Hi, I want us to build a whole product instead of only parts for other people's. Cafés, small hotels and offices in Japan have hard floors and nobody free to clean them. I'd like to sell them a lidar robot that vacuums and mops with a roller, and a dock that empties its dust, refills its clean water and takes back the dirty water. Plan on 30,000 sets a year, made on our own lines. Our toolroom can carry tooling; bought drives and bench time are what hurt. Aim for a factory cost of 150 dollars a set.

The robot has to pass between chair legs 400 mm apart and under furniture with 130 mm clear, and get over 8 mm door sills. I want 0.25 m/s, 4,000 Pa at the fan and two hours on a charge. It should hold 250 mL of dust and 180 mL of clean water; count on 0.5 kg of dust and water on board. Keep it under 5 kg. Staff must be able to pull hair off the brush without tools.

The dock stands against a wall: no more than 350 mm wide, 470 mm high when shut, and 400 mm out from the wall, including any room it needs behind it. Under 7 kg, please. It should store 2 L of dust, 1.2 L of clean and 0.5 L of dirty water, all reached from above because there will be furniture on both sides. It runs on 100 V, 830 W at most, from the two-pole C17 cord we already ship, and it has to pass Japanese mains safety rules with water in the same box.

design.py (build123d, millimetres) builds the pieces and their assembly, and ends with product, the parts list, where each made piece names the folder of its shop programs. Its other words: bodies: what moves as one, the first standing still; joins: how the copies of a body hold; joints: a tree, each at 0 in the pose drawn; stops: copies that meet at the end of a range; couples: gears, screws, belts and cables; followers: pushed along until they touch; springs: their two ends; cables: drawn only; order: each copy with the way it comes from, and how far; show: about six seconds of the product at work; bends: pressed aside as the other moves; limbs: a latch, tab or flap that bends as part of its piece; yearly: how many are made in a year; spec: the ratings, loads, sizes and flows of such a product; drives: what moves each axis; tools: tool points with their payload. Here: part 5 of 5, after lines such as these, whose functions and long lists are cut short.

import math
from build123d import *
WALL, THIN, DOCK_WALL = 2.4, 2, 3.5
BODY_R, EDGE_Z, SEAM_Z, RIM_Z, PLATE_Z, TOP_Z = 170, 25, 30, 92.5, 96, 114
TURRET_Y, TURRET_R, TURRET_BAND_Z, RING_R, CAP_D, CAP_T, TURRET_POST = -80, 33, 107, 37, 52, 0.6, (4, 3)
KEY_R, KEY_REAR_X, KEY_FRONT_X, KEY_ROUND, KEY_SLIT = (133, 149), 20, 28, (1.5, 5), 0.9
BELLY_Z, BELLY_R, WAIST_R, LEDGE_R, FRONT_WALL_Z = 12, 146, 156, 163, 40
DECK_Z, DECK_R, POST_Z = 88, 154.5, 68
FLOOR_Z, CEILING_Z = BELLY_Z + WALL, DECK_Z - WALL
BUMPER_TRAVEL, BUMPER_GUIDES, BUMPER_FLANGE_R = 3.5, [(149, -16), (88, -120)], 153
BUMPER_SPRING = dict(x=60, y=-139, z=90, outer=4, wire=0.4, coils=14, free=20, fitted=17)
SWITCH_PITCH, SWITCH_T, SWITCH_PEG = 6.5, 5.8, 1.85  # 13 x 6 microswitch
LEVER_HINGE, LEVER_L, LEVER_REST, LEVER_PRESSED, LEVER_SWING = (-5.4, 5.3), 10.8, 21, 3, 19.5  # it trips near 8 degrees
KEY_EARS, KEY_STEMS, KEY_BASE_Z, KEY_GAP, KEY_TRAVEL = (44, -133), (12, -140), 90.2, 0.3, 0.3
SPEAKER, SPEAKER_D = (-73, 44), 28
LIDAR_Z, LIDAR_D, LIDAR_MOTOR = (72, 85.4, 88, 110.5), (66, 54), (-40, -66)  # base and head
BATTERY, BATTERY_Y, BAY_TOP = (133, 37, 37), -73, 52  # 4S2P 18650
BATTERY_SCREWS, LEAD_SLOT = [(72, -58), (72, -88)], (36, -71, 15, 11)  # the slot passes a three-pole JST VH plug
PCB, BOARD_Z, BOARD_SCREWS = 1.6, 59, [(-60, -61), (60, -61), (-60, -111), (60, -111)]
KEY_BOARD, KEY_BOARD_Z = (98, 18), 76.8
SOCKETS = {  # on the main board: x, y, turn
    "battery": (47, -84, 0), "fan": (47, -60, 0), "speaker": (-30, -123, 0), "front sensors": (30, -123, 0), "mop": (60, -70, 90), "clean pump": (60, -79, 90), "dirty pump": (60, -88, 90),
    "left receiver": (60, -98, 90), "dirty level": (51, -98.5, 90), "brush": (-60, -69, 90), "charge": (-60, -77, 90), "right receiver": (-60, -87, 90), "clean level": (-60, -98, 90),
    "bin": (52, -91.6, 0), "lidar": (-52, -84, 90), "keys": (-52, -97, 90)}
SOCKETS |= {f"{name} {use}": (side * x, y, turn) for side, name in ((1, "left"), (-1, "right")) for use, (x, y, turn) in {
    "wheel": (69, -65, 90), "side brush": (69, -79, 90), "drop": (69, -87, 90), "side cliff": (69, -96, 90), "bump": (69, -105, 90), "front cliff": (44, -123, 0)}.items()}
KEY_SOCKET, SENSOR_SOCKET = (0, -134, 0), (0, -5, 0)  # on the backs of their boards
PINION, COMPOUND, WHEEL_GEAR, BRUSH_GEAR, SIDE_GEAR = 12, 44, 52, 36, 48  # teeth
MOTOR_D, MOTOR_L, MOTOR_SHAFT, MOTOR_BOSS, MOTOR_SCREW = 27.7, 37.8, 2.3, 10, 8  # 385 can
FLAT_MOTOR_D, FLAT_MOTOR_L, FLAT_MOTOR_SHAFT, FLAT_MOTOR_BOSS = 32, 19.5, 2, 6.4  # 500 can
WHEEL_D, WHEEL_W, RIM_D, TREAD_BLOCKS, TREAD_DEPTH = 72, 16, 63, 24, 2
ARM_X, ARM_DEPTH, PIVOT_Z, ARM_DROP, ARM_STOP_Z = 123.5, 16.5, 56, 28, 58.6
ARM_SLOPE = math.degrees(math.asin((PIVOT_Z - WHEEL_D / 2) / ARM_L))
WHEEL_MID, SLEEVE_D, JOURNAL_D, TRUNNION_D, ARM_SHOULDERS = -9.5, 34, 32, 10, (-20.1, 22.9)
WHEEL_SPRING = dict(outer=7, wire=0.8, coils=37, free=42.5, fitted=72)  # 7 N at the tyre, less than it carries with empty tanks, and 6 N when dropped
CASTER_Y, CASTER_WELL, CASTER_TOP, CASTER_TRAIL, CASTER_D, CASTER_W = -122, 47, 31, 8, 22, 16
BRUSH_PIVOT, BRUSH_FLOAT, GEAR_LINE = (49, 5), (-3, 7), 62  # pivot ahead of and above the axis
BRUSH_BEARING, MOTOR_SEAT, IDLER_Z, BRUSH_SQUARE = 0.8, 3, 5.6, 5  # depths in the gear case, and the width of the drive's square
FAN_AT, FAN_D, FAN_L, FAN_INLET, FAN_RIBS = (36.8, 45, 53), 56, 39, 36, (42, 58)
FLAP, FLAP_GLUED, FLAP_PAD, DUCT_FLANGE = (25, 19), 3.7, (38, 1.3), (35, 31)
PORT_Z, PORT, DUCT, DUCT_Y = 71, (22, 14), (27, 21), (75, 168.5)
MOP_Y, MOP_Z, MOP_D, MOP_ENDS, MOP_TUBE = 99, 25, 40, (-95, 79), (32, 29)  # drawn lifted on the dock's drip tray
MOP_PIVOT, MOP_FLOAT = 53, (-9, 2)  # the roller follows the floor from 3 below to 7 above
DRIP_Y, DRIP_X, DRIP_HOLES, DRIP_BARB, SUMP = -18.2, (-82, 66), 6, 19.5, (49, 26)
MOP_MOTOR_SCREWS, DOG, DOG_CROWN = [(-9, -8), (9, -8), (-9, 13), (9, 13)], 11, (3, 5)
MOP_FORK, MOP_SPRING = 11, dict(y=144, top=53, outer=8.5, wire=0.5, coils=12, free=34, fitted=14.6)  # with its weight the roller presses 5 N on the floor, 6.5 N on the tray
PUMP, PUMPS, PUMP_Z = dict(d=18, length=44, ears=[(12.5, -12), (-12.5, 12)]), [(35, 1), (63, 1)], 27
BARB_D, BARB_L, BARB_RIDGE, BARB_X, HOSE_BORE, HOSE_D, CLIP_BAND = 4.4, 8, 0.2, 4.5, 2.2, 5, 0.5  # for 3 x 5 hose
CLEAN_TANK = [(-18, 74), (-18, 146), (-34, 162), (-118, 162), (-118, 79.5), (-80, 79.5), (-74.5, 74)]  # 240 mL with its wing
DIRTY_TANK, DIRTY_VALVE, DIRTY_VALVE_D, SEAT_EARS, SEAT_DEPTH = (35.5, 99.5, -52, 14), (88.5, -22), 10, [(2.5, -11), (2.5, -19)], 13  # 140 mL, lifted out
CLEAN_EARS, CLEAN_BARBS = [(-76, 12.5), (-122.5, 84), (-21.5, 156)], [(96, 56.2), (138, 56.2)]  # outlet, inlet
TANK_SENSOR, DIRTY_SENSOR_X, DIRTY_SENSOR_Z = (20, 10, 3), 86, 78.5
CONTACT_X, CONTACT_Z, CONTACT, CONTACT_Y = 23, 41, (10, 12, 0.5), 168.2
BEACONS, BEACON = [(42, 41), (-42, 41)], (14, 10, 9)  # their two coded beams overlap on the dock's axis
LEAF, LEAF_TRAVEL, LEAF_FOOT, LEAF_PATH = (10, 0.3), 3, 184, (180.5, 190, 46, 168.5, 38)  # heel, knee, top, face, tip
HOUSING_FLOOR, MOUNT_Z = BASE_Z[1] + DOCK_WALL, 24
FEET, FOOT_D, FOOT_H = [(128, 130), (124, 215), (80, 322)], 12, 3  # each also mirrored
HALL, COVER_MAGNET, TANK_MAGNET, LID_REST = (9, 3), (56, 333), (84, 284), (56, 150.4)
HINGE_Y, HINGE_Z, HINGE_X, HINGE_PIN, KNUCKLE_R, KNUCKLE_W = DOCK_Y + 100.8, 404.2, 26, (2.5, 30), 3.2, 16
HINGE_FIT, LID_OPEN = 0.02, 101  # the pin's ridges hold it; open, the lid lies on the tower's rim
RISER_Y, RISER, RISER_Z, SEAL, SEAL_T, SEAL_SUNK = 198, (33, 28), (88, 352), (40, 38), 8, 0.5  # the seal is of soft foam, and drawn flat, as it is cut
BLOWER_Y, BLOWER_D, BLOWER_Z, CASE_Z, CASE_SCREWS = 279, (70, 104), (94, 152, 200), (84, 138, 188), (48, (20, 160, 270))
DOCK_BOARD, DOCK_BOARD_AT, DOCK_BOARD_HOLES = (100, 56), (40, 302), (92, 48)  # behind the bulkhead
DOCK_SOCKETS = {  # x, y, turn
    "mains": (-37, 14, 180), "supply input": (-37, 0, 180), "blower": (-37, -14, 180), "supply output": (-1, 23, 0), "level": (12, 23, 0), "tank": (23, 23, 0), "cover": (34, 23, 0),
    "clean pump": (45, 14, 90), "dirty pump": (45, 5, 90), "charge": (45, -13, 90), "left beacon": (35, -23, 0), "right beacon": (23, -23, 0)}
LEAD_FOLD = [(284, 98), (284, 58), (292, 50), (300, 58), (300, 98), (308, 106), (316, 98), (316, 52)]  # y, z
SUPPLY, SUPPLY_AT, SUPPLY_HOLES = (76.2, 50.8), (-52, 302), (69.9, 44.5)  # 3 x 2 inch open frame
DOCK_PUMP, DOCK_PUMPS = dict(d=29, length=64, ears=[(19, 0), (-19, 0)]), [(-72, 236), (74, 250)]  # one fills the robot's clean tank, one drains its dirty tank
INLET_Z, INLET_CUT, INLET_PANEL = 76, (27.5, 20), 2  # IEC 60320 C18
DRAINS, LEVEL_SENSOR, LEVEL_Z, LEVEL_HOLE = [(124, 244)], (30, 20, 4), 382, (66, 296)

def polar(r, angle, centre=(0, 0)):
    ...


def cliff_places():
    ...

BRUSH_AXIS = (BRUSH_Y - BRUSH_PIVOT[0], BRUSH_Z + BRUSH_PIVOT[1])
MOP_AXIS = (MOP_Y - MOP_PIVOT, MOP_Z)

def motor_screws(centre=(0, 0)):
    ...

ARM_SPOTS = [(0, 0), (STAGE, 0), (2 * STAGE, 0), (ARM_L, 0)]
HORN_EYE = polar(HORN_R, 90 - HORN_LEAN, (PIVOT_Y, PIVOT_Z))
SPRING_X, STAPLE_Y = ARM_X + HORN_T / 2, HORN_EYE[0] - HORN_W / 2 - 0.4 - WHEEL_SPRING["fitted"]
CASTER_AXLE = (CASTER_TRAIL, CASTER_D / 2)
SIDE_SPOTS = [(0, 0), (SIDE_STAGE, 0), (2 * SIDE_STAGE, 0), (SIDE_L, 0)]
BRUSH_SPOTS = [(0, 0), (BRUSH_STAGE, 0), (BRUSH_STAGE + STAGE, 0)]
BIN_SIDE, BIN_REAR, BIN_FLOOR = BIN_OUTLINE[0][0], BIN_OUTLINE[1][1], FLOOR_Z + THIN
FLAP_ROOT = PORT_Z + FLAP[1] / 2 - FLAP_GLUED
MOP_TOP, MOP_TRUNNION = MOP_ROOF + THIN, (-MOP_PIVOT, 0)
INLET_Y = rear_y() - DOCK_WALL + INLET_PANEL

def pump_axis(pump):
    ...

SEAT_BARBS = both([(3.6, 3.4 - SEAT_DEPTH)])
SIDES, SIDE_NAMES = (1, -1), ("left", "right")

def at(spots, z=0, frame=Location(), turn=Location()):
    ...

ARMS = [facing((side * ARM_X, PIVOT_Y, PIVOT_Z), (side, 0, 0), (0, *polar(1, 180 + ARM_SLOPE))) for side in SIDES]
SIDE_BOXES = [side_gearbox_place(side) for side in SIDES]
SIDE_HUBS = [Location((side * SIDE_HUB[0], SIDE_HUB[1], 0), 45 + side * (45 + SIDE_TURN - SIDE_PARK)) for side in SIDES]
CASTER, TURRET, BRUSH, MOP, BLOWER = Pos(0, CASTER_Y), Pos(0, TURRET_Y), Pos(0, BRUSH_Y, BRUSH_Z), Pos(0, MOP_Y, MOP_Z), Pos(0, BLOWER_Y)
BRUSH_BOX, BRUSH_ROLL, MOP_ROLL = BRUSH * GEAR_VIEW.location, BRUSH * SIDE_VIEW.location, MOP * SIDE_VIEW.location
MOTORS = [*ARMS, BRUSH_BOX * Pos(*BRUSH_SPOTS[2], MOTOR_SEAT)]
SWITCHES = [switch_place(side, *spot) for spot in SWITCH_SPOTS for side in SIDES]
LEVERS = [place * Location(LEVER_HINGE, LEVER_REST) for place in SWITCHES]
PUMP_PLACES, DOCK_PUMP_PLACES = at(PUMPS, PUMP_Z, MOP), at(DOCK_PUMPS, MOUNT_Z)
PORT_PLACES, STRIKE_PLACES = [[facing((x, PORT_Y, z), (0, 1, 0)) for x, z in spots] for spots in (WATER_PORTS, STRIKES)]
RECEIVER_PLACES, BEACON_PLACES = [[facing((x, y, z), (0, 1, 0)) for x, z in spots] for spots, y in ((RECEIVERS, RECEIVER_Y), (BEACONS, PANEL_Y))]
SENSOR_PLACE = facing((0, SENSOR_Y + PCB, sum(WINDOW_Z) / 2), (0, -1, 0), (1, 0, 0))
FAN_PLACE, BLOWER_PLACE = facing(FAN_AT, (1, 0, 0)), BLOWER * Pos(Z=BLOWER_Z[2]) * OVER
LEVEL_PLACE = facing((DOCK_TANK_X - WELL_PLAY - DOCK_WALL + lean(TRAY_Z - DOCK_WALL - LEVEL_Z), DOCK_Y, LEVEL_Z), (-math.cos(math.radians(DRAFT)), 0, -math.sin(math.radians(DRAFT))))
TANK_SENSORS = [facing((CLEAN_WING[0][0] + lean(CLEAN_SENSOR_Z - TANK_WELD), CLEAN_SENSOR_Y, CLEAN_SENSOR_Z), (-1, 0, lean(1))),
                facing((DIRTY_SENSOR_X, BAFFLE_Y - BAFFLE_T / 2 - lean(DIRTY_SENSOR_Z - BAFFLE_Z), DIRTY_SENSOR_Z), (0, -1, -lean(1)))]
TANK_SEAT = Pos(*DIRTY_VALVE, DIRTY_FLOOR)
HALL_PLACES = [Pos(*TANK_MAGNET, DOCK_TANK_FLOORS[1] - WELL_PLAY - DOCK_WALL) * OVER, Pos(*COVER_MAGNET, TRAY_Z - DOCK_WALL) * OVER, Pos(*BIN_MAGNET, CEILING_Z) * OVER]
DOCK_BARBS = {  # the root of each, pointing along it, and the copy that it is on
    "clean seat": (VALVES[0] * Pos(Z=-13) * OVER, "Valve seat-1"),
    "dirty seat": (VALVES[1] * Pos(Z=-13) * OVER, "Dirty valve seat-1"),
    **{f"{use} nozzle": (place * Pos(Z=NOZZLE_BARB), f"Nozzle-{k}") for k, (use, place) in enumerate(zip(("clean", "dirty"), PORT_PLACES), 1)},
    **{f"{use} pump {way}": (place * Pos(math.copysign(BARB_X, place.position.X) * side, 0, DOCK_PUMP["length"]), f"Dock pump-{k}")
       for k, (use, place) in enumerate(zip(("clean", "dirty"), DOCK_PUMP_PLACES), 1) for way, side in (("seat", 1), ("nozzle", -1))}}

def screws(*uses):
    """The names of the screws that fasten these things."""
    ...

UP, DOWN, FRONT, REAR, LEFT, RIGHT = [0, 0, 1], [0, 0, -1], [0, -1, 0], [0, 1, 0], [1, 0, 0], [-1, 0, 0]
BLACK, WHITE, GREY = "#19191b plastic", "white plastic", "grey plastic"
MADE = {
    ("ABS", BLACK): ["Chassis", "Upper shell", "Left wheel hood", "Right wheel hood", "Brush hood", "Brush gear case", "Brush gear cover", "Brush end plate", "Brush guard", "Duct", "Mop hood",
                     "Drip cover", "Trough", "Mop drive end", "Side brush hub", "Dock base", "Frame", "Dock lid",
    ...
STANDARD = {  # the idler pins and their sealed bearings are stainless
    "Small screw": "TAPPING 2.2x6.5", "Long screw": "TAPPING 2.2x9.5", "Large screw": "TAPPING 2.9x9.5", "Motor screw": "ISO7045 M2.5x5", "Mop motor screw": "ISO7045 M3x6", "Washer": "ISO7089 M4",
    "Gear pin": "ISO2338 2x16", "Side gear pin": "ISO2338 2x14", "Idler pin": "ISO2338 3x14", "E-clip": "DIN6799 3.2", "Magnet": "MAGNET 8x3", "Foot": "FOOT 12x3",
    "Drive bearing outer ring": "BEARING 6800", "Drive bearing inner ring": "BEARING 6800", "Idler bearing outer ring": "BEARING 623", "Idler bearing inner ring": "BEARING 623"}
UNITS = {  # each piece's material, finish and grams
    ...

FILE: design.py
    "nonwoven dust bag 2.4 L with collar and shutter": {"Dust bag": ("nonwoven fabric", "white fabric", 36)},
    "microfibre pile sleeve 32 x 40": {"Mop pile": ("fabric", "light grey fabric", 22)},
    "nylon strip brush 144 x 9 with T foot": {"Bristle strip": ("nylon", BLACK, 2)},
    "nylon bristle tuft, set 12 degrees down, with 3 mm ferrule": {"Side brush tuft": ("nylon", BLACK, 0.5)},
    "half-length grooved pin 3 x 22, ISO 8745": {"Caster pin": ("stainless steel", "steel", 1.2)},
    "centre grooved pin 2.5 x 30, ISO 8742": {"Hinge pin": ("stainless steel", "steel", 1.15)},
    "sintered bronze bush 6 x 10 x 6": {"Axle bush": ("sintered bronze", "bronze", 1.99)},
    "sintered bronze bush 4 x 8 x 4": {"End bush": ("sintered bronze", "bronze", 1)},
    "open frame power supply 100-240 V to 24 V, 1.9 A, 45 W": {"Power supply": ("circuit board", "green circuit board", 68)},
    "IEC appliance inlet C18, 10 A, snap-in": {"Mains inlet": ("PA6", BLACK, 9)}}

PIECES = {name: {"folder": name.lower().replace(" ", "_"), "material": material, "finish": finish} for (material, finish), names in MADE.items() for name in names}
PIECES |= {name: {"bought": part} for name, part in STANDARD.items()}
PIECES |= {name: {"bought": unit, "material": material, "finish": finish, "grams": grams} for unit, parts in UNITS.items() for name, (material, finish, grams) in parts.items()}
PIECES["Leaf contact"]["flexible"] = PIECES["Throat boot"]["flexible"] = PIECES["Hose clip"]["flexible"] = True
for name in ("Wheel motor", "Brush motor", "Side motor"):
    PIECES[name]["threads"] = [{"male": False, "d": 2.5, "pitch": 0.45, "from": [*spot, 0], "to": [*spot, -4]} for spot in motor_screws()]
PIECES["Mop motor"]["threads"] = [{"male": False, "d": 3, "pitch": 0.5, "from": [MOP_ENDS[1] + WALL, *spot], "to": [MOP_ENDS[1] + WALL + 6, *spot]} for spot in MOP_MOTOR_SCREWS]


def named(piece, *numbers):
    return [f"{piece}-{k}" for k in numbers]


def firsts(*pieces):
    return [f"{piece}-1" for piece in pieces]


def put(copies, way=None, travel=30):
    step = {"put": [copies] if isinstance(copies, str) else copies}
    return step | {"from": way, "travel": travel} if way else step


def group(name, steps, way=None, travel=60):
    """Builds a group aside, and puts it in."""
    return [{"group": name, "steps": steps}, put("@" + name, way, travel)]


def members(steps):
    return [copy for step in steps for copy in (members(step["steps"]) if "group" in step else step["put"]) if copy[0] != "@"]


def point(place, *spot):
    return [round(v, 3) for v in (place * Pos(*spot) if spot else place).position]


def hinge(name, on, at, axis, **more):
    return {"name": name, "type": "hinge", "on": on, "moves": name, "at": at, "axis": axis, **more}


def gear_train(on, axis, places, gears, first):
    """Hinges and couples of a train, from its output back to the motor; gears: each body with its gear."""
    bodies, ratios = list(gears), [first, *[COMPOUND] * (len(gears) - 2)]
    JOINTS.extend(hinge(body, on, point(place), axis) for body, place in zip(bodies, places))
    COUPLES.extend({"follows": small, "drive": large, "ratio": -count / PINION, "between": [gears[small], gears[large]]} for large, small, count in zip(bodies, bodies[1:], ratios))


def wheel_arm_steps(k, side):
    out, inward, name = [side, 0, 0], [-side, 0, 0], SIDE_NAMES[k - 1]
    return [put(f"{name.capitalize()} arm case-1"), put(f"Axle bush-{k}", out), put([f"Wheel motor-{k}", f"Wheel motor shaft-{k}"], inward, 50), put(screws(f"{name} motor"), out), put(f"Pinion-{k}", out),
            put(named("Gear pin", 2 * k - 1, 2 * k), out), put(f"Compound gear-{2 * k - 1}", out), put(f"Compound gear-{2 * k}", out),
            *group(f"{name} wheel", [put(f"Wheel hub-{k}"), put(f"Tyre-{k}", out), put(f"Axle-{k}", inward, 50)], inward), put(f"Wheel gear-{k}", out),
            *group(f"{name} arm lid", [put(f"Arm lid-{k}"), put(f"End bush-{k}", out)], out), put(screws(f"{name} arm"), out), put(f"E-clip-{k}", [0, *polar(1, ARM_SLOPE)], 9)]


def side_gearbox_steps(k):
    return [put(f"Side gear case-{k}"), put([f"Side motor-{k}", f"Side motor shaft-{k}"], UP), put(screws(f"{SIDE_NAMES[k - 1]} side motor"), DOWN), put(f"Side pinion-{k}", DOWN),
            put(named("Side gear pin", 2 * k - 1, 2 * k), DOWN), put(f"Side compound gear-{2 * k - 1}", DOWN), put(f"Side compound gear-{2 * k}", DOWN), put(f"Side output gear-{k}", DOWN),
            put(f"Side gear cover-{k}", DOWN)]


def side_brush_steps(k):
    ways = [[round(v, 4) for v in (SIDE_HUBS[k - 1] * Rot(Z=turn)).x_axis.direction] for turn in (0, 90)]
    return [put(f"Side brush hub-{k}"), put(f"Side brush tuft-{2 * k - 1}", ways[0], 15), put(f"Side brush tuft-{2 * k}", ways[1], 15)]


def bearing_block_steps(k, way):
    return group(f"bearing block {k}", [put(f"Bearing block-{k}"), put([f"Idler bearing outer ring-{k}", f"Idler bearing inner ring-{k}"], [-v for v in way])], way)


def clips(*copies):
    """Steps that put the hose clips on the barbs of these copies."""
    return [put(f"Hose clip-{k}", [round(v) for v in place.z_axis.direction], 10) for k, (place, copy) in enumerate(DOCK_BARBS.values(), 1) if copy in copies]


def switch(k):
    return put([f"Microswitch-{k}", f"Switch lever-{k}"], UP)


ARM_STEPS = [wheel_arm_steps(k, side) for k, side in enumerate(SIDES, 1)]
CASTER_STEPS = [put("Caster fork-1"), put("Caster stem-1", DOWN), put("Caster roller-1", DOWN), put("Caster pin-1", LEFT, 40)]
BRUSH_ROLLER_STEPS = [
    put("Brush tube-1"), put("Brush blades-1", LEFT, 150), put(named("Bristle strip", 1, 2, 3), LEFT, 150),
    put("Brush drive plug-1", RIGHT), put("Brush idler plug-1", LEFT), put("Idler pin-1", LEFT), *bearing_block_steps(1, LEFT)]
BRUSH_STEPS = [
    put("Brush hood-1"),
    *group("brush gearbox", [
        put("Brush gear case-1"), put(firsts("Drive bearing outer ring", "Drive bearing inner ring"), RIGHT), put(firsts("Brush motor", "Brush motor shaft"), LEFT), put(screws("brush motor"), RIGHT),
        put("Pinion-3", RIGHT), put("Gear pin-5", RIGHT), put("Brush gear-1", RIGHT), put("Compound gear-5", RIGHT), put("Brush gear cover-1", RIGHT), put(screws("brush cover"), RIGHT)], RIGHT),
    put(screws("brush case"), RIGHT), *group("brush roller", BRUSH_ROLLER_STEPS, LEFT, 180), put("Brush end plate-1", UP), put(screws("brush end"), LEFT),
    put("Brush guard-1", DOWN), put("Guard lip-1", DOWN), put("Throat boot-1", UP)]
MOP_ROLLER_STEPS = [put("Mop tube-1"), put("Mop pile-1", LEFT, 170), put("Mop drive plug-1", LEFT), put("Mop idler plug-1", RIGHT), put("Idler pin-2", RIGHT)]
MOP_STEPS = [
    put("Mop hood-1"), put("Drip cover-1", UP), put("Scraper-1", DOWN), put(screws("scraper"), DOWN), *group("trough", [put("Trough-1"), put("Strainer-1", UP)], DOWN, 30),
    *group("mop drive", [put("Mop drive end-1"), put(firsts("Mop motor", "Mop motor shaft"), LEFT), put(screws("mop motor"), RIGHT), put("Mop dog-1", RIGHT)], LEFT), put(screws("mop drive end"), LEFT),
    *group("mop roller", MOP_ROLLER_STEPS + bearing_block_steps(2, RIGHT), RIGHT, 190), put("Mop idler end-1", UP, 40), put(screws("mop idler end"), RIGHT),
    put(named("Pump", 1, 2), UP), put(screws("mop pumps"), UP)]
BUMPER_STEPS = [
    put("Bumper-1"), *group("window", [put("Bumper window-1"), put("Sensor board-1", REAR), put(screws("sensor board"), REAR)], REAR, 20), put("Bumper strip-1", DOWN)]
UPPER_STEPS = [
    put("Upper shell-1"), put(named("Magnet", 1, 2, 3, 4), UP), put(firsts("Lidar", "Lidar head"), DOWN, 60), put(screws("lidar"), DOWN),
    *group("turret", [put("Turret cover-1"), put("Turret cap-1", UP)], UP), put(screws("turret"), UP),
    *group("key board", [put("Key board-1"), put(["Key switch-1", "Key button-1"], UP), put(["Key switch-2", "Key button-2"], UP)], DOWN), put(screws("key board"), DOWN),
    put("Key panel-1", UP), put(screws("key panel"), UP),
    {"group": "duct", "steps": [put("Duct-1"), put("Duct gasket-1", FRONT)]}, {"put": ["@duct"], "path": [[0, -14, 0], [0, 0, -60]]},
    *group("clean tank", [put("Clean tank-1"), put("Clean tank lid-1", UP), put("Tank plug-1", UP), put("Tank vent-1", UP), put("Tank sensor-1", RIGHT)], DOWN, 70), put(screws("clean tank"), DOWN),
    put("Tank sensor-2", FRONT, 10), put("Hall switch-3", DOWN), put(named("Port valve", 1, 2) + named("Docking receiver", 1, 2) + named("Charge contact", 1, 2) + named("Strike", 1, 2), REAR)]
ROBOT_STEPS = [
    put("Chassis-1"), *group("caster", CASTER_STEPS, DOWN), put("E-clip-3", RIGHT, 9), put(named("Cliff sensor", 1, 2, 3, 4) + ["Speaker-1"], UP, 70), put(screws("cliff sensors"), UP),
    *[step for k, name in enumerate(SIDE_NAMES, 1) for step in group(f"{name} side gearbox", side_gearbox_steps(k), UP)], put(screws("side gearboxes"), UP),
    *group("brush unit", BRUSH_STEPS, UP, 80), *group("mop unit", MOP_STEPS, UP, 80), put(named("Pivot cap", 1, 2, 3, 4), UP), put(screws("pivot caps"), UP),
    put("Mop spring-1", UP), put("Washer-1", UP), put(screws("mop spring"), UP),
    *[step for name, steps in zip(SIDE_NAMES, ARM_STEPS) for step in group(f"{name} arm", steps, UP, 80)], put(firsts("Left wheel hood", "Right wheel hood"), UP), put(screws("hoods"), UP),
    put(named("Wheel spring", 1, 2), UP), *map(switch, (1, 2, 3, 4)),
    *group("fan", [put(firsts("Fan", "Fan impeller")), put("Fan sleeve-1", RIGHT, 40), put("Fan gasket-1", RIGHT)], UP),
    put("Dirty tank seat-1", UP, 50), put(screws("tank seat"), UP, 50), put("Main board-1", UP), put(screws("main board"), UP),
    *group("upper shell", UPPER_STEPS, UP, 70), put(screws("upper shell"), DOWN, 70),
    put(named("Bumper spring", 1, 2), UP), *group("bumper", BUMPER_STEPS, FRONT, 180), put(named("Guide bush", 1, 2, 3, 4), UP), put(screws("guide bushes"), UP),
    put("Battery pad-1", DOWN, 50), put("Battery-1", DOWN, 50), put("Battery cover-1", DOWN), put(screws("battery cover"), DOWN), put(named("Hatch plug", 1, 2, 3), UP),
    *[step for k, name in enumerate(SIDE_NAMES, 1) for step in group(f"{name} side brush", side_brush_steps(k), DOWN)], put(screws("side hubs"), DOWN),
    *group("bin", [put("Bin-1"), put("Bin flap-1", REAR), put("Filter-1", UP, 80), *group("bin lid", [put("Bin lid-1"), put(["Bin gasket-1", "Magnet-13"], DOWN, 80)], UP, 80)], UP, 90),
    *group("dirty tank", [put("Dirty tank-1"), put("Dirty tank valve-1", UP, 50), put("Dirty tank lid-1", UP), put("Tank vent-2", UP)], UP),
    *group("top plate", [put("Top plate-1"), put(named("Magnet", 5, 6, 7, 8), DOWN)], UP)]
DOCK_STEPS = [
    put("Tower-1"), put(firsts("Valve seat", "Dirty valve seat"), UP, 280), *clips("Valve seat-1", "Dirty valve seat-1"),
    put("Blower case-1", UP, 330), put(screws("blower case"), UP), put("Exhaust filter-1", UP, 330), put("Blower foot-1", UP, 330), put(firsts("Blower", "Blower impeller"), UP, 330), put("Blower ring-1", UP, 240),
    *group("frame", [
        put("Frame-1"), put("Hall switch-2", DOWN), put("Clean tank well-1", DOWN),
        *group("dirty well", [put("Dirty tank well-1"), put("Level sensor-1", RIGHT), put("Hall switch-1", DOWN)], DOWN, 210),
        *group("dock clean tank", [put("Dock clean tank-1"), put("Tank valve-1", UP, 250), put("Dock tank lid-1", UP)], UP, 250),
        *group("dock dirty tank", [put("Dock dirty tank-1"), put("Tank valve-2", UP, 130), put("Magnet-11", DOWN), put("Dock tank lid-2", UP)], UP, 130),
        *group("riser", [put("Riser-1"), put("Bag holder-1", UP)], UP, 330), put("Motor filter-1", UP, 210), put("Dust bag-1", UP, 200),
        *group("bag cover", [put("Bag cover-1"), put(["Bag gasket-1", "Magnet-12"], DOWN)], UP),
        put("Dock lid-1", UP), put("Hinge pin-1", LEFT, 140), put("Hinge pin-2", RIGHT, 140)], UP, 330),
    put(screws("frame"), DOWN, 110),
    *group("lower housing", [
        put("Lower housing-1"), put(named("Leaf contact", 1, 2), REAR), put(screws("leaves"), UP),
        put(named("Grommet", 1, 2) + named("Beacon", 1, 2) + named("Magnet", 9, 10) + ["Docking pin-1"], FRONT), put(named("Nozzle", 1, 2), FRONT),
        put(named("Dock pump", 1, 2), UP, 110), put(screws("dock pumps"), UP), *clips(*named("Nozzle", 1, 2), *named("Dock pump", 1, 2)),
        {"put": ["Elbow-1"], "path": [[0, 10, 0], [0, 0, 80]]}, put("Port seal-1", FRONT)], DOWN, 130),
    put(screws("lower housing"), DOWN, 120),
    *group("rear cover", [put("Rear cover-1"), put(firsts("Power supply", "Dock board"), UP, 110), put(screws("supply", "dock board"), UP), put("Mains inlet-1", REAR, 40)], DOWN, 120),
    put(screws("rear cover"), DOWN, 120), put("Dock base-1", DOWN), put(screws("base"), DOWN), put("Sole plate-1", DOWN), put(screws("sole plate"), DOWN),
    put(named("Foot", *range(1, 2 * len(FEET) + 1)), DOWN)]

BODIES = {
    "dock": ["Tower-1"], "lid": ["Dock lid-1", *named("Hinge pin", 1, 2)], "blower": ["Blower impeller-1"], "lidar": ["Lidar head-1"], "fan": ["Fan impeller-1"], "bumper": members(BUMPER_STEPS),
    "caster roller": ["Caster roller-1"], "caster": firsts("Caster fork", "Caster stem", "Caster pin") + ["E-clip-3"],
    "brush": [*firsts("Brush tube", "Brush blades", "Brush drive plug", "Brush idler plug", "Idler pin", "Idler bearing inner ring", "Brush gear", "Drive bearing inner ring"), *named("Bristle strip", 1, 2, 3)],
    "brush idler": ["Compound gear-5"], "brush motor": ["Brush motor shaft-1", "Pinion-3"],
    "mop": members(MOP_ROLLER_STEPS) + ["Idler bearing inner ring-2", "Mop dog-1", "Mop motor shaft-1"]}
TRAY_RUN, MOP_DOWN = (40, 75), -5.4  # within this run the mop rolls off the tray's tongue, and its spring sets it on the floor
BACKING = 4.2
JOINTS = [
    {"name": "travel", "type": "turn-slide", "on": "dock", "moves": "robot", "at": [0, 0, WHEEL_D / 2], "axis": FRONT, "about": UP, "range": {"slide": [0, 400], "turn": [-180, 180]},
     "loose": True, "after": {"travel.slide": 300}},
    hinge("lid", "dock", [0, HINGE_Y, HINGE_Z], RIGHT, range=[0, LID_OPEN], holds_by="hand"),
    hinge("blower", "dock", point(BLOWER_PLACE), UP), hinge("lidar", "robot", [0, TURRET_Y, PLATE_Z], UP), hinge("fan", "robot", list(FAN_AT), LEFT),
    {"name": "bumper", "type": "slide", "on": "robot", "moves": "bumper", "at": [0, -BODY_R, DECK_Z], "axis": REAR, "range": [0, BUMPER_TRAVEL]},
    hinge("caster", "robot", [0, CASTER_Y, CASTER_TOP], UP, holds_by="load"), hinge("caster roller", "caster", point(CASTER, 0, *CASTER_AXLE), LEFT),
    hinge("brush float", "robot", [0, *BRUSH_AXIS], LEFT, range=list(BRUSH_FLOAT), holds_by="load", lifted=True),
    hinge("mop float", "robot", [0, *MOP_AXIS], LEFT, range=list(MOP_FLOAT), after={"travel.slide": TRAY_RUN[1]}, holds_by="load", lifted=True),
    hinge("mop", "mop float", point(MOP), LEFT)]
COUPLES, FOLLOWERS, SPRINGS = [], [], []
# The flap is glued along its top: the fan's suction holds it shut, the dock's draws it open
LIMBS = [{"name": "flap", "of": "Bin flap-1", "box": [[-FLAP[0], BIN_REAR - 2, PORT_Z - FLAP[1]], [FLAP[0], BIN_REAR + 2, FLAP_ROOT]], "at": [0, BIN_REAR + 0.9, FLAP_ROOT], "axis": LEFT, "range": [0, 75]}]
STOPS = [{"joint": "lid", "at": angle, "between": firsts("Dock lid", rest)} for angle, rest in ((0, "Frame"), (LID_OPEN, "Tower"))]
STOPS += [{"joint": "bumper", "at": end, "between": firsts("Bumper", "Guide bush")} for end in (0, BUMPER_TRAVEL)]
STOPS += [{"joint": "brush float", "at": end, "between": firsts("Brush end plate", "Chassis")} for end in BRUSH_FLOAT]
STOPS += [{"joint": "mop float", "at": end, "between": firsts("Mop drive end", "Chassis")} for end in MOP_FLOAT]
DRIVES = [
    {"joint": "brush", "by": firsts("Brush motor", "Brush motor shaft"), "rated": 0.07, "peak": 0.2, "speed": 4500},
    {"joint": "mop", "by": firsts("Mop motor", "Mop motor shaft"), "rated": 0.2, "peak": 0.5, "speed": 1440},
    {"joint": "lidar", "by": firsts("Lidar", "Lidar head"), "rated": 0.005, "peak": 0.01, "speed": 1800},
    {"joint": "fan", "by": firsts("Fan", "Fan impeller"), "rated": 0.0085, "peak": 0.016, "speed": 204000},
    {"joint": "blower", "by": firsts("Blower", "Blower impeller"), "rated": 0.15, "peak": 0.4, "speed": 180000}]
JOINS = [
    *[[f"Magnet-{k}", "Upper shell-1" if k < 5 else "Top plate-1", "glue"] for k in range(1, 9)], *[[f"Magnet-{k}", f"Magnet-{k + 4}", "magnet"] for k in range(1, 5)],
    *[[copy, "Upper shell-1", "glue"] for copy in ("Duct-1", *named("Port valve", 1, 2), *named("Docking receiver", 1, 2), *named("Charge contact", 1, 2), *named("Strike", 1, 2), "Tank sensor-2")],
    *[[copy, "Lower housing-1", "glue"] for copy in (*firsts("Elbow", "Port seal", "Docking pin"), *named("Beacon", 1, 2), *named("Magnet", 9, 10))],
    *[[f"Hose clip-{k}", copy, "clamp"] for k, (_, copy) in enumerate(DOCK_BARBS.values(), 1)], *[[plug, "Upper shell-1", "press"] for plug in named("Hatch plug", 1, 2, 3)],
    *[[foot, "Dock base-1", "glue"] for foot in named("Foot", *range(1, 2 * len(FEET) + 1))],
    *[[*firsts(a, b), "glue"] for a, b in [
        ("Turret cap", "Turret cover"), ("Bumper window", "Bumper"), ("Battery pad", "Chassis"), ("Speaker", "Chassis"), ("Duct gasket", "Duct"), ("Fan gasket", "Fan"), ("Fan sleeve", "Fan"),
        ("Bin flap", "Bin"), ("Throat boot", "Brush hood"), ("Brush drive plug", "Brush tube"), ("Brush idler plug", "Brush tube"), ("Mop drive plug", "Mop tube"), ("Mop idler plug", "Mop tube"),
        ("Mop pile", "Mop tube"), ("Riser", "Elbow"), ("Bag gasket", "Bag cover"), ("Guard lip", "Brush guard"), ("Bin gasket", "Bin lid"),
        ("Level sensor", "Dirty tank well"), ("Hall switch", "Dirty tank well"), ("Idler pin", "Brush idler plug"), ("Riser", "Frame"), ("Bag holder", "Riser"),
        ("Tank sensor", "Clean tank lid"), ("Dirty tank valve", "Dirty tank"), ("Tank vent", "Tank plug")]],
    *[[*firsts(a, b), "weld"] for a, b in [("Bumper strip", "Bumper"), ("Drip cover", "Mop hood"), ("Clean tank lid", "Clean tank"), ("Clean tank well", "Frame"), ("Dirty tank well", "Frame")]],
    *[[*firsts(a, b), "press"] for a, b in [
        ("Caster stem", "Caster fork"), ("Caster pin", "Caster fork"), ("Drive bearing outer ring", "Brush gear case"), ("Drive bearing inner ring", "Brush gear"),
        ("Mop dog", "Mop motor shaft"), ("Bag gasket", "Frame"), ("Blower ring", "Blower"), ("Blower ring", "Blower case"), ("Tank plug", "Clean tank lid"),
        ("Dirty tank lid", "Dirty tank"), ("Motor filter", "Frame")]],
    *[[*firsts(a, b), "snap"] for a, b in [("Brush guard", "Brush hood"), ("Bin lid", "Bin"), ("Mains inlet", "Rear cover"), ("Trough", "Mop hood"), ("Valve seat", "Tower"), ("Dirty valve seat", "Tower")]],
    ["Mop idler end-1", "Bearing block-2", "snap"],
    *[[*firsts(a, b), "rests"] for a, b in [("Bin", "Chassis"), ("Dust bag", "Frame"), ("Dirty tank", "Upper shell"), ("Strainer", "Trough"),
                                            ("Dock clean tank", "Valve seat"), ("Dock dirty tank", "Dirty valve seat")]],
    ["Brush blades-1", "Brush tube-1", "overmould"], ["Pinion-3", "Brush motor shaft-1", "press"], ["Gear pin-5", "Brush gear case-1", "press"],
    ["Idler pin-2", "Mop idler plug-1", "glue"], ["Tank vent-2", "Dirty tank lid-1", "glue"], ["Hall switch-2", "Frame-1", "glue"], ["Magnet-11", "Dock dirty tank-1", "press"],
    ["Magnet-12", "Bag cover-1", "glue"], ["Magnet-13", "Bin lid-1", "glue"], ["Hall switch-3", "Upper shell-1", "glue"]]

gear_train("brush float", LEFT, at(BRUSH_SPOTS, IDLER_Z, BRUSH_BOX), {"brush": "Brush gear-1", "brush idler": "Compound gear-5", "brush motor": "Pinion-3"}, BRUSH_GEAR)

for k, (side, name, tank) in enumerate(zip(SIDES, SIDE_NAMES, ("clean", "dirty")), 1):
    case, hood, arm, box = f"{name.capitalize()} arm case-1", f"{name.capitalize()} wheel hood-1", f"{name} arm", SIDE_BOXES[k - 1]
    wheel = {f"{name} wheel": f"Wheel gear-{k}", f"{name} second gear": f"Compound gear-{2 * k}", f"{name} first gear": f"Compound gear-{2 * k - 1}", f"{name} motor": f"Pinion-{k}"}
    sweeper = {f"{name} side brush": f"Side output gear-{k}", f"{name} side second gear": f"Side compound gear-{2 * k}", f"{name} side first gear": f"Side compound gear-{2 * k - 1}",
               f"{name} side motor": f"Side pinion-{k}"}
    BODIES |= {body: [gear] for body, gear in (wheel | sweeper).items()}
    BODIES[f"{name} wheel"] += [f"{piece}-{k}" for piece in ("Axle", "Wheel hub", "Tyre", "E-clip")]
    BODIES[f"{name} motor"].append(f"Wheel motor shaft-{k}")
    BODIES[f"{name} side brush"] += members(side_brush_steps(k)) + screws("side hubs")[k - 1:k]
    BODIES[f"{name} side motor"].append(f"Side motor shaft-{k}")
    BODIES |= {f"{name} bump lever": [f"Switch lever-{k}"], f"{name} drop lever": [f"Switch lever-{k + 2}"], f"{name} button": [f"Key button-{k}"]}
    JOINTS += [
        hinge(arm, "robot", point(ARMS[k - 1]), LEFT, range=[0, ARM_DROP], lifted=True, holds_by="load"),
        hinge(f"{name} bump lever", "robot", point(LEVERS[k - 1]), [0, 0, side], range=[0, LEVER_SWING]),
        hinge(f"{name} drop lever", "robot", point(LEVERS[k + 1]), [0, 0, -side], range=[0, LEVER_SWING]),
        {"name": f"{name} button", "type": "slide", "on": "robot", "moves": f"{name} button", "at": [side * KEY_STEMS[0], KEY_STEMS[1], KEY_BOARD_Z], "axis": DOWN, "range": [0, KEY_TRAVEL]}]
    gear_train(arm, LEFT, at(ARM_SPOTS[::-1], 0, ARMS[k - 1]), wheel, WHEEL_GEAR)
    gear_train("robot", UP, at(SIDE_SPOTS[::-1], 0, box), sweeper, SIDE_GEAR)
    DRIVES += [{"joint": f"{name} wheel", "by": [f"Wheel motor-{k}", f"Wheel motor shaft-{k}"], "rated": 0.3, "peak": 0.8, "speed": 480},
               {"joint": f"{name} side brush", "by": [f"Side motor-{k}", f"Side motor shaft-{k}"], "rated": 0.03, "peak": 0.1, "speed": 900}]
    STOPS += [{"joint": arm, "at": end, "between": [case, hood]} for end in (0, ARM_DROP)]
    FOLLOWERS += [{"joint": f"{name} bump lever", "between": [f"Switch lever-{k}", "Bumper-1"], "toward": -1}, {"joint": f"{name} drop lever", "between": [f"Switch lever-{k + 2}", case], "toward": -1},
                  {"joint": f"{name} button", "between": [f"Key button-{k}", f"{name} key"], "toward": -1}]
    LIMBS.append({"name": f"{name} key", "of": "Key panel-1", "box": [[min(0, side * 31), -KEY_R[1] - 1, KEY_BOARD_Z], [max(0, side * 31), 2.5 - KEY_R[0], PLATE_Z + 1]],
                  "at": [side * (KEY_EARS[0] - 5), KEY_EARS[1], KEY_BASE_Z], "axis": [0, -side, 0], "range": [0, 1.2]})
    SPRINGS += [
        {"copy": f"Wheel spring-{k}", "from": ["robot", [side * SPRING_X, STAPLE_Y, HORN_EYE[1]]], "to": [arm, [side * SPRING_X, STAPLE_Y + WHEEL_SPRING["fitted"], HORN_EYE[1]]]},
        {"copy": f"Bumper spring-{k}", "from": ["bumper", [side * BUMPER_SPRING["x"], BUMPER_SPRING["y"], BUMPER_SPRING["z"]]],
         "to": ["robot", [side * BUMPER_SPRING["x"], BUMPER_SPRING["y"] + BUMPER_SPRING["fitted"], BUMPER_SPRING["z"]]]}]
    JOINS += [[a, b, "press"] for a, b in [
        (f"Axle bush-{k}", case), (f"End bush-{k}", f"Arm lid-{k}"), (f"Pinion-{k}", f"Wheel motor shaft-{k}"), (f"Axle-{k}", f"Wheel hub-{k}"), (f"Side pinion-{k}", f"Side motor shaft-{k}"),
        (f"Idler bearing outer ring-{k}", f"Bearing block-{k}"), (f"Idler pin-{k}", f"Idler bearing inner ring-{k}"), (f"Hinge pin-{k}", "Dock lid-1"), (f"Nozzle-{k}", f"Grommet-{k}"),
        *[pair for n in (2 * k - 1, 2 * k) for pair in ((f"Gear pin-{n}", case), (f"Side gear pin-{n}", f"Side gear case-{k}"))]]]
    JOINS += [[f"Tyre-{k}", f"Wheel hub-{k}", "overmould"], [f"Key switch-{k}", "Key board-1", "solder"], [f"Dock tank lid-{k}", f"Dock {tank} tank-1", "snap"],
              [f"Tank valve-{k}", f"Dock {tank} tank-1", "weld"], [f"Grommet-{k}", "Lower housing-1", "snap"],
              *[[tuft, f"Side brush hub-{k}", "glue"] for tuft in named("Side brush tuft", 2 * k - 1, 2 * k)]]
SPRINGS.append({"copy": "Mop spring-1", "from": ["mop float", [0, MOP_SPRING["y"], MOP_SPRING["top"] - MOP_SPRING["fitted"]]], "to": ["robot", [0, MOP_SPRING["y"], MOP_SPRING["top"]]]})
for body, steps in (*zip(("left arm", "right arm"), ARM_STEPS), ("brush float", BRUSH_STEPS), ("mop float", MOP_STEPS), ("robot", ROBOT_STEPS)):
    taken = {copy for copies in BODIES.values() for copy in copies}
    BODIES[body] = [copy for copy in members(steps) if copy not in taken]


def cleaning(run, turn, seconds):
    roll = lambda way, d: round(math.degrees(2 * way / d))
    swing = math.radians(turn) * (ARM_X + WHEEL_MID)
    return {"travel.slide": run, "travel.turn": turn, "left wheel": roll(run - swing, WHEEL_D), "right wheel": roll(run + swing, WHEEL_D), "caster roller": roll(run, CASTER_D),
            "mop": round(360 * (BACKING - abs(seconds - BACKING))),
            **{tool: round(rate * seconds) for tool, rate in {"lidar": 540, "brush": 720, "left side brush": -360, "right side brush": 360, "fan": 720}.items()}}


def end(body, place, spot, way):
    """Where a lead leaves a piece that stands at this place, and which way."""
    return [body, point(place, *spot), [round(v, 3) for v in Vector(point(place, *way)) - place.position]]


def cores(d, finishes, start, stop, way):
    """A lead's cores side by side from end to end, smooth through the points of its way; those lie on the body of its far end."""
    spots = [Vector(*spot) for spot in (start[1], *way, stop[1])]
    tangents = [Vector(*start[2]), *[((b - a).normalized() + (c - b).normalized()).normalized() for a, b, c in zip(spots, spots[1:], spots[2:])], -Vector(*stop[2])]
    across, stations, short = Vector(1, 1, 0), [], lambda vector: [round(v, 3) for v in vector]
    for body, spot, tangent in zip([start[0]] + [stop[0]] * (len(way) + 1), spots, tangents):
        across = (across - tangent * across.dot(tangent)).normalized()
        stations.append((body, spot, across, tangent))
    return [{"d": d, "finish": finish, "through": [[body, short(spot + across * d * (k - (len(finishes) - 1) / 2)), short(tangent)] for body, spot, across, tangent in stations]}
            for k, finish in enumerate(finishes)]


def socket(use, along=0):
    """A socket's middle, or a pole so far along its row."""
    x, y, turn = SOCKETS[use]
    return end("robot", Location((x, y, BOARD_Z + PCB), turn), (along, 0, 0), UP)


def dock_socket(use, along=0):
    x, y, turn = DOCK_SOCKETS[use]
    return end("dock", Pos(*DOCK_BOARD_AT, MOUNT_Z + PCB) * Location((x, y), turn), (along, 0, 0), UP)


def folded(x):
    """A lead's fold behind the bulkhead, which lets it reach the dock board while the rear cover is held a hand's width off."""
    return [(x, y, z) for y, z in LEAD_FOLD]


def pump_barb(body, place, size, side):
    return end(body, place, (side * BARB_X, size["length"] / 2 + BARB_L - 1, pump_axis(size)), REAR)


def pump_lead(body, place, size):
    return end(body, place, (0, 2 - size["length"] / 2, pump_axis(size) + size["d"] / 2), UP)


# Rails and drivers
#   14.4 V, 8 A: the pack, through a 10 A fuse and the main switch, which the power key or the dock closes and the controller opens. Fan (own driver, 2.8 A); wheels (a DRV8871
#     bridge each, limited to 1.9 A); mop (0.7 A; a DRV8870 bridge, limited to 1.8 A); main brush (0.8 A), side brushes (0.2 A) and pumps (0.2 A) on AO3400 low-side switches.
#     These are pulsed down to 12 V, and a shunt finds a jam of the mop or a brush. Each has its own loom from the socket of its name.
#   5 V, 3 A: TPS5430 on the main board. Lidar (serial), the speaker's amplifier, and the bin's Hall switch, which holds the fan off while the bin is out.
#   3.3 V, 0.8 A: AMS1117. Controller, navigation module, gyroscope, wheel encoders (in the wheel looms), cliff sensors, level sensors, docking receivers, key board and sensor board.
#     Bump and drop switches close to ground. There is no stop button and no brake: a key, a dropped wheel or a cliff halts the drives, and the bridges short the motors.
#   16.73 V, 1.2 A: the LT3652HV charger on the main board, from the contacts to the pack. It ends by current and by time, and reads the pack's thermistor in the battery lead.
#   100 V, 8.3 A: the inlet, through a 12.5 A fuse on the dock board, to the supply and, through a relay, the blower. Class II, so there is no earth. The cord is a loose one, and left out.
#     With the bag cover off, its Hall switch holds the relay open.
#   24 V, 1.9 A: the supply. Two pumps and the relay on low-side switches; the leaves through a switch that stays off until the robot is sensed, and a shunt.
#   5 V, 0.5 A: LM78M05 on the dock board. Controller, both beacons (which also hear the robot), and the dirty tank's level sensor and Hall switch.
FIXED, PAIR, ZH_PITCH, PH_PITCH, EH_PITCH, VH_PITCH = Location(), ("red plastic", "black plastic"), 1.5, 2, 2.5, 3.96  # JST ZH, PH, EH and VH
FLAT, LOOM, MAINS, HOSE = (0.8, PAIR), (1.1, PAIR), (3.5, ["black rubber"]), (HOSE_D, ["white silicone"])
LEADS = {
    **{f"battery {pole}": (2, [finish], end("robot", Pos(*LEAD_SLOT[:2]), (along, 0, BELLY_Z + THIN + BATTERY[2]), UP), socket("battery", along))
       for pole, finish, along in zip(("plus", "minus"), PAIR, (-VH_PITCH, VH_PITCH))},
    "fan": (*LOOM, end("robot", FAN_PLACE, (*polar(FAN_D / 2, 210), FAN_L - 4), (*polar(1, 210), 0)), socket("fan")),
    "brush": (*LOOM, end("brush float", Pos(*point(MOTORS[2], 0, 0, -MOTOR_L - 1.2)), (0, -MOTOR_BOSS / 2, 0), FRONT), socket("brush")),
    "mop": (*LOOM, end("mop float", MOP, (MOP_ENDS[1] + WALL + 10.4, -10, 52), FRONT), socket("mop")),
    "lidar": (*FLAT, end("robot", FIXED, (*polar(11, 220, LIDAR_MOTOR), LIDAR_Z[0] + 7), (*polar(1, 220), 0)), socket("lidar")),
    "keys": (*FLAT, end("robot", FIXED, (*KEY_SOCKET[:2], KEY_BOARD_Z), DOWN), socket("keys")),
    "front sensors": (*FLAT, end("bumper", SENSOR_PLACE, (*SENSOR_SOCKET[:2], 0), DOWN), socket("front sensors")),
    "speaker": (*FLAT, end("robot", FIXED, (*SPEAKER, FLOOR_Z + 6), UP), socket("speaker")),
    "bin": (*FLAT, end("robot", HALL_PLACES[2], (0, 0, HALL[1]), UP), socket("bin", -PH_PITCH / 2)),
    "mains": (*MAINS, end("dock", FIXED, (-7, INLET_Y - 25, INLET_Z - 2), FRONT), dock_socket("mains")),
    "supply input": (*MAINS, end("dock", Pos(*SUPPLY_AT, MOUNT_Z), (3.5 - SUPPLY[0] / 2, 0, 11), UP), dock_socket("supply input")),
    "supply output": (*LOOM, end("dock", Pos(*SUPPLY_AT, MOUNT_Z), (SUPPLY[0] / 2 - 3.5, 0, 11), UP), dock_socket("supply output")),
    "blower": (*MAINS, end("dock", BLOWER, (0, CASE_SCREWS[0] - 1.5, BLOWER_Z[1]), DOWN), dock_socket("blower")),
    "level": (*FLAT, end("dock", LEVEL_PLACE, (0, LEVEL_SENSOR[1] / 2, LEVEL_SENSOR[2] / 2), REAR), dock_socket("level", -ZH_PITCH / 2)),
    **{use: (*FLAT, end("dock", place, (0, 0, HALL[1]), UP), dock_socket(use, -ZH_PITCH / 2)) for use, place in zip(("tank", "cover"), HALL_PLACES)}}
for water, place in zip(("clean", "dirty"), DOCK_PUMP_PLACES):
    inward = RIGHT if place.position.X > 0 else LEFT
    LEADS[f"dock {water} pump"] = (*FLAT, end("dock", place, (inward[0] * DOCK_PUMP["d"] / 2, 0, 12), inward), dock_socket(f"{water} pump"))
    LEADS |= {f"{water} {way} hose": (*HOSE, *[end("dock", DOCK_BARBS[use][0], (0, 0, BARB_L), UP) for use in (f"{water} {way}", f"{water} pump {way}")]) for way in ("seat", "nozzle")}
for k, (side, name, water) in enumerate(zip(SIDES, SIDE_NAMES, ("clean", "dirty"))):
    LEADS |= {
        f"{name} wheel": (*LOOM, end(f"{name} arm", ARMS[k], (11, 0, -MOTOR_L - 4.5), LEFT), socket(f"{name} wheel")),
        f"{name} side brush": (*FLAT, end("robot", SIDE_BOXES[k], (0, 0, -FLAT_MOTOR_L - 2.5), DOWN), socket(f"{name} side brush")),
        f"{name} bump": (*FLAT, end("robot", SWITCHES[k], (0, -5, SWITCH_T / 2), FRONT), socket(f"{name} bump")),
        f"{name} drop": (*FLAT, end("robot", SWITCHES[k + 2], (0, -5, SWITCH_T / 2), FRONT), socket(f"{name} drop")),
        **{f"{name} {use} cliff": (*FLAT, end("robot", cliff_places()[2 * k + n], (side * 9, 0, 7), (side, 0, 0)), socket(f"{name} {use} cliff")) for n, use in enumerate(("front", "side"))},
        f"{name} receiver": (*FLAT, end("robot", RECEIVER_PLACES[1 - k], (0, 0, -10), DOWN), socket(f"{name} receiver")),
        f"{name} contact": (1.4, [PAIR[k]], end("robot", FIXED, (side * CONTACT_X, CONTACT_Y - 7, CONTACT_Z + CONTACT[1] / 2 - 0.4), FRONT), socket("charge", -side * EH_PITCH / 2)),
        f"{name} leaf": (1.4, [PAIR[k]], end("dock", FIXED, (side * (CONTACT_X + LEAF[0] / 2), LEAF_FOOT + 2, MOUNT_Z + LEAF[1]), (side, 0, 0)), dock_socket("charge", -side * EH_PITCH / 2)),
        f"{name} beacon": (*FLAT, end("dock", BEACON_PLACES[k], (0, 0, BEACON[2]), UP), dock_socket(f"{name} beacon")),
        f"{water} level": (*FLAT, end("robot", TANK_SENSORS[k], (-TANK_SENSOR[0] / 2, TANK_SENSOR[1] / 2 - 2, TANK_SENSOR[2] / 2), RIGHT), socket(f"{water} level")),
        f"{water} pump": (*FLAT, pump_lead("mop float", PUMP_PLACES[k], PUMP), socket(f"{water} pump"))}
CLEAN_ENDS = [end("robot", FIXED, (CLEAN_TANK[0][0] + BARB_L, y, z), LEFT) for y, z in CLEAN_BARBS]
DIRTY_ENDS = [end("robot", TANK_SEAT, (x, DIRTY_VALVE_D / 2 + 3 + BARB_L, z), REAR) for x, z in SEAT_BARBS]
PORT_ENDS = [end("robot", place, (0, 0, -9 - BARB_L), DOWN) for place in PORT_PLACES]
LEADS |= {
    "fill hose": (*HOSE, PORT_ENDS[0], CLEAN_ENDS[1]),
    "clean hose": (*HOSE, pump_barb("mop float", PUMP_PLACES[0], PUMP, -1), CLEAN_ENDS[0]),
    "drip hose": (*HOSE, pump_barb("mop float", PUMP_PLACES[0], PUMP, 1), end("mop float", MOP, (DRIP_BARB, DRIP_Y, MOP_TOP + BARB_L), UP)),
    "sump hose": (*HOSE, pump_barb("mop float", PUMP_PLACES[1], PUMP, -1), end("mop float", MOP, (*SUMP, MOP_TOP + BARB_L), UP)),
    "dirty hose": (*HOSE, pump_barb("mop float", PUMP_PLACES[1], PUMP, 1), DIRTY_ENDS[1]),
    "drain hose": (*HOSE, PORT_ENDS[1], DIRTY_ENDS[0])}
WAYS = {  # the points that each lead passes; the battery's loop lets the pack out far enough to unplug it, and the shell's leads lie in its clips
    "battery plus": [(61, -73, 82), (45, -87, 78)], "battery minus": [(42, -69, 61), (69, -74, 78), (57, -87, 83)], "fan": [(83, -1, 35), (82, -54, 44), (60, -59, 79)],
    "brush": [(-39, -17, 58), (-58, -66, 71)], "mop": [(101, -56, 77), (62, -71, 74)], "keys": [(-51, -98, 69)],
    # The front sensors' lead lies in a loop under the main board, so that it is plugged while the bumper is held a hand's width off
    "front sensors": [(16, -140, 52), (20, -116, 48), (30, -107, 48), (40, -116, 48), (39, -138, 52), (35, -144, 63), (30, -128, 72)],
    "speaker": [(-67, 5, 73), (-42, -102, 73), (-32, -120, 71)], "left wheel": [(79, -52, 43), (74, -60, 73)], "left side brush": [(72, -77, 71)], "left bump": [(72, -108, 71)],
    "left drop": [(102, -54, 80), (70, -86, 69)], "left front cliff": [(53, -127, 48), (48, -126, 71)], "left side cliff": [(71, -95, 70)],
    "left receiver": [(107, 116, 82), (108, 112, 83), (108, 108, 83), (137, 62, 83), (138, 56, 83), (138, 8, 83), (130, -26, 81)],
    "left contact": [(-4, 151, 48), (-76, 140, 51), (-130, 98, 74), (-138, 56, 84), (-134, 19, 84), (-138, 8, 84), (-71, -71, 76), (-63, -77, 71)], "right wheel": [(-74, 6, 74)],
    "right side brush": [(-72, -77, 71)], "right bump": [(-72, -108, 71)], "right drop": [(-83, -49, 75), (-71, -84, 71)], "right front cliff": [(-53, -130, 48), (-48, -126, 71)],
    "right side cliff": [(-72, -93, 71)], "right receiver": [(-94, 131, 53), (-130, 99, 72), (-138, 56, 80), (-138, 8, 80), (-130, -16, 83)],
    "right contact": [(-78, 142, 53), (-134, 96, 72), (-138, 56, 82), (-138, 8, 82), (-136, -18, 80), (-79, -62, 75), (-63, -74, 71)],
    "clean level": [(-97, -7, 81), (-71, -82, 79), (-60, -94, 71)], "bin": [(22, -45, 69), (27, -66, 68), (31, -88, 68), (46, -92, 72)],
    "dirty level": [(103, -65, 74), (54, -97, 71)], "clean pump": [(64, 63, 80), (103, 14, 82), (99, -59, 82), (63, -77, 71)], "dirty pump": [(102, 20, 79), (108, -50, 79), (67, -84, 76)],
    "fill hose": [(18, 135, 56)], "clean hose": [(21, 144, 59), (6, 139, 54), (6, 107, 55), (0, 99, 55)], "drip hose": [(31, 143, 69), (19, 137, 80), (20, 112, 81)],
    "sump hose": [(49, 152, 59), (37, 156, 69), (33, 146, 80), (39, 130, 79)], "dirty hose": [(75, 142, 69), (89, 135, 79), (78, 96, 81), (81, 50, 65)],
    "drain hose": [(31, 135, 80), (79, 61, 76), (91, 12, 44)],
    "mains": [(-6, 313, 71), (-3, 309, 63), (4, 316, 45)], "supply input": [(-5, 303, 54)], "supply output": [(26, 321, 46)],
    # The blower's lead has its fold over the supply, away from those of the low-voltage leads
    "blower": [(0, 327, 137), (-2, 328, 120), (-22, 328, 106), (-58, 320, 104), (-74, 308, 88), (-58, 296, 74), (-20, 289, 70), (2, 288, 48)],
    "level": [(57, 248, 350), (65, 295, 140), (64, 295, 124), *folded(48)], "tank": [(67, 297, 140), (66, 297, 122), *folded(53)], "cover": [(67, 296, 140), (67, 295, 120), *folded(58)],
    "dock clean pump": [(7, 229, 73), (72, 268, 125), *folded(73)], "dock dirty pump": [(65, 263, 118), (73, 274, 122), *folded(78)],
    "left leaf": [(33, 187, 26), (82, 269, 124), *folded(86), (86, 291, 39)], "right leaf": [(-35, 196, 37), (62, 254, 116), (80, 273, 124), *folded(82), (84, 294, 38)],
    "left beacon": [(59, 246, 102), (69, 270, 123), *folded(68), (74, 284, 40)], "right beacon": [(35, 242, 91), (66, 270, 123), *folded(63), (63, 284, 40)],
    "clean nozzle hose": [(-18, 228, 122)], "dirty nozzle hose": [(54, 233, 114), (65, 245, 110)],
    # The seats' hoses hang in loops, so that they reach their pumps while the lower housing is held a hand's width off the tower
    "clean seat hose": [(-105, 248, 111), (-106, 241, 81), (-97, 220, 74), (-86, 197, 98), (-80, 217, 116)],
    "dirty seat hose": [(103, 247, 130), (94, 243, 84), (116, 249, 68), (135, 253, 87), (121, 255, 112), (95, 255, 118)]}

product = {
    "name": "Lidar vacuum and roller mop robot with emptying dock",
    "yearly": 30000,
    "pieces": PIECES,
    "bodies": BODIES,
    "joins": JOINS,
    "joints": JOINTS,
    "stops": STOPS,
    "couples": COUPLES,
    "followers": FOLLOWERS,
    "limbs": LIMBS,
    "springs": SPRINGS,
    "bends": [["Throat boot-1", "Bin-1"], ["Leaf contact-1", "Charge contact-1"], ["Leaf contact-2", "Charge contact-2"]],
    "cables": [core for name, lead in LEADS.items() for core in cores(*lead, WAYS.get(name, []))],
    "drives": DRIVES,
    "tools": [{"on": "Bin-1", "at": [0, *FAN_AT[1:]], "payload_kg": 0.5}],  # dust and water
    "order": DOCK_STEPS + group("robot", ROBOT_STEPS, FRONT, 200),
    "show": [
        {"move": cleaning(TRAY_RUN[0], 0, 0.3), "seconds": 0.3, "steady": True},
        {"move": cleaning(TRAY_RUN[1], 0, 0.5) | {"mop float": MOP_DOWN}, "seconds": 0.2, "steady": True},
        {"move": cleaning(380, 0, 1.8), "seconds": 1.3, "steady": True},
        {"move": cleaning(380, 120, 3) | {"caster": 90}, "seconds": 1.2},
        {"move": cleaning(380, 0, BACKING) | {"caster": -90}, "seconds": 1.2},
        {"move": cleaning(TRAY_RUN[1], 0, 5.5) | {"caster": -180}, "seconds": 1.3, "steady": True},
        {"move": cleaning(TRAY_RUN[0], 0, 5.7) | {"mop float": 0}, "seconds": 0.2, "steady": True},
        {"move": cleaning(0, 0, 6), "seconds": 0.3, "steady": True},
        {"move": {"blower": 1440, "flap": 70}, "seconds": 0.5},
        {"move": {"flap": 0, "lid": LID_OPEN}, "seconds": 0.7},
        {"move": {"lid": 0}, "seconds": 0.5}],
    "spec": {
        "grams": 10600,  # robot 4.2 kg and dock 6.4 kg
        "volts": 100, "watts": 830, "run_hours": 2,
        "flows": [{"of": "air", "bar": 0.2, "in": [0, DUCT_Y[0] + THIN, PORT_Z], "out": [0, RISER_Y, RISER_Z[1] - THIN], "bore": 16}]}}  # the dock empties the bin
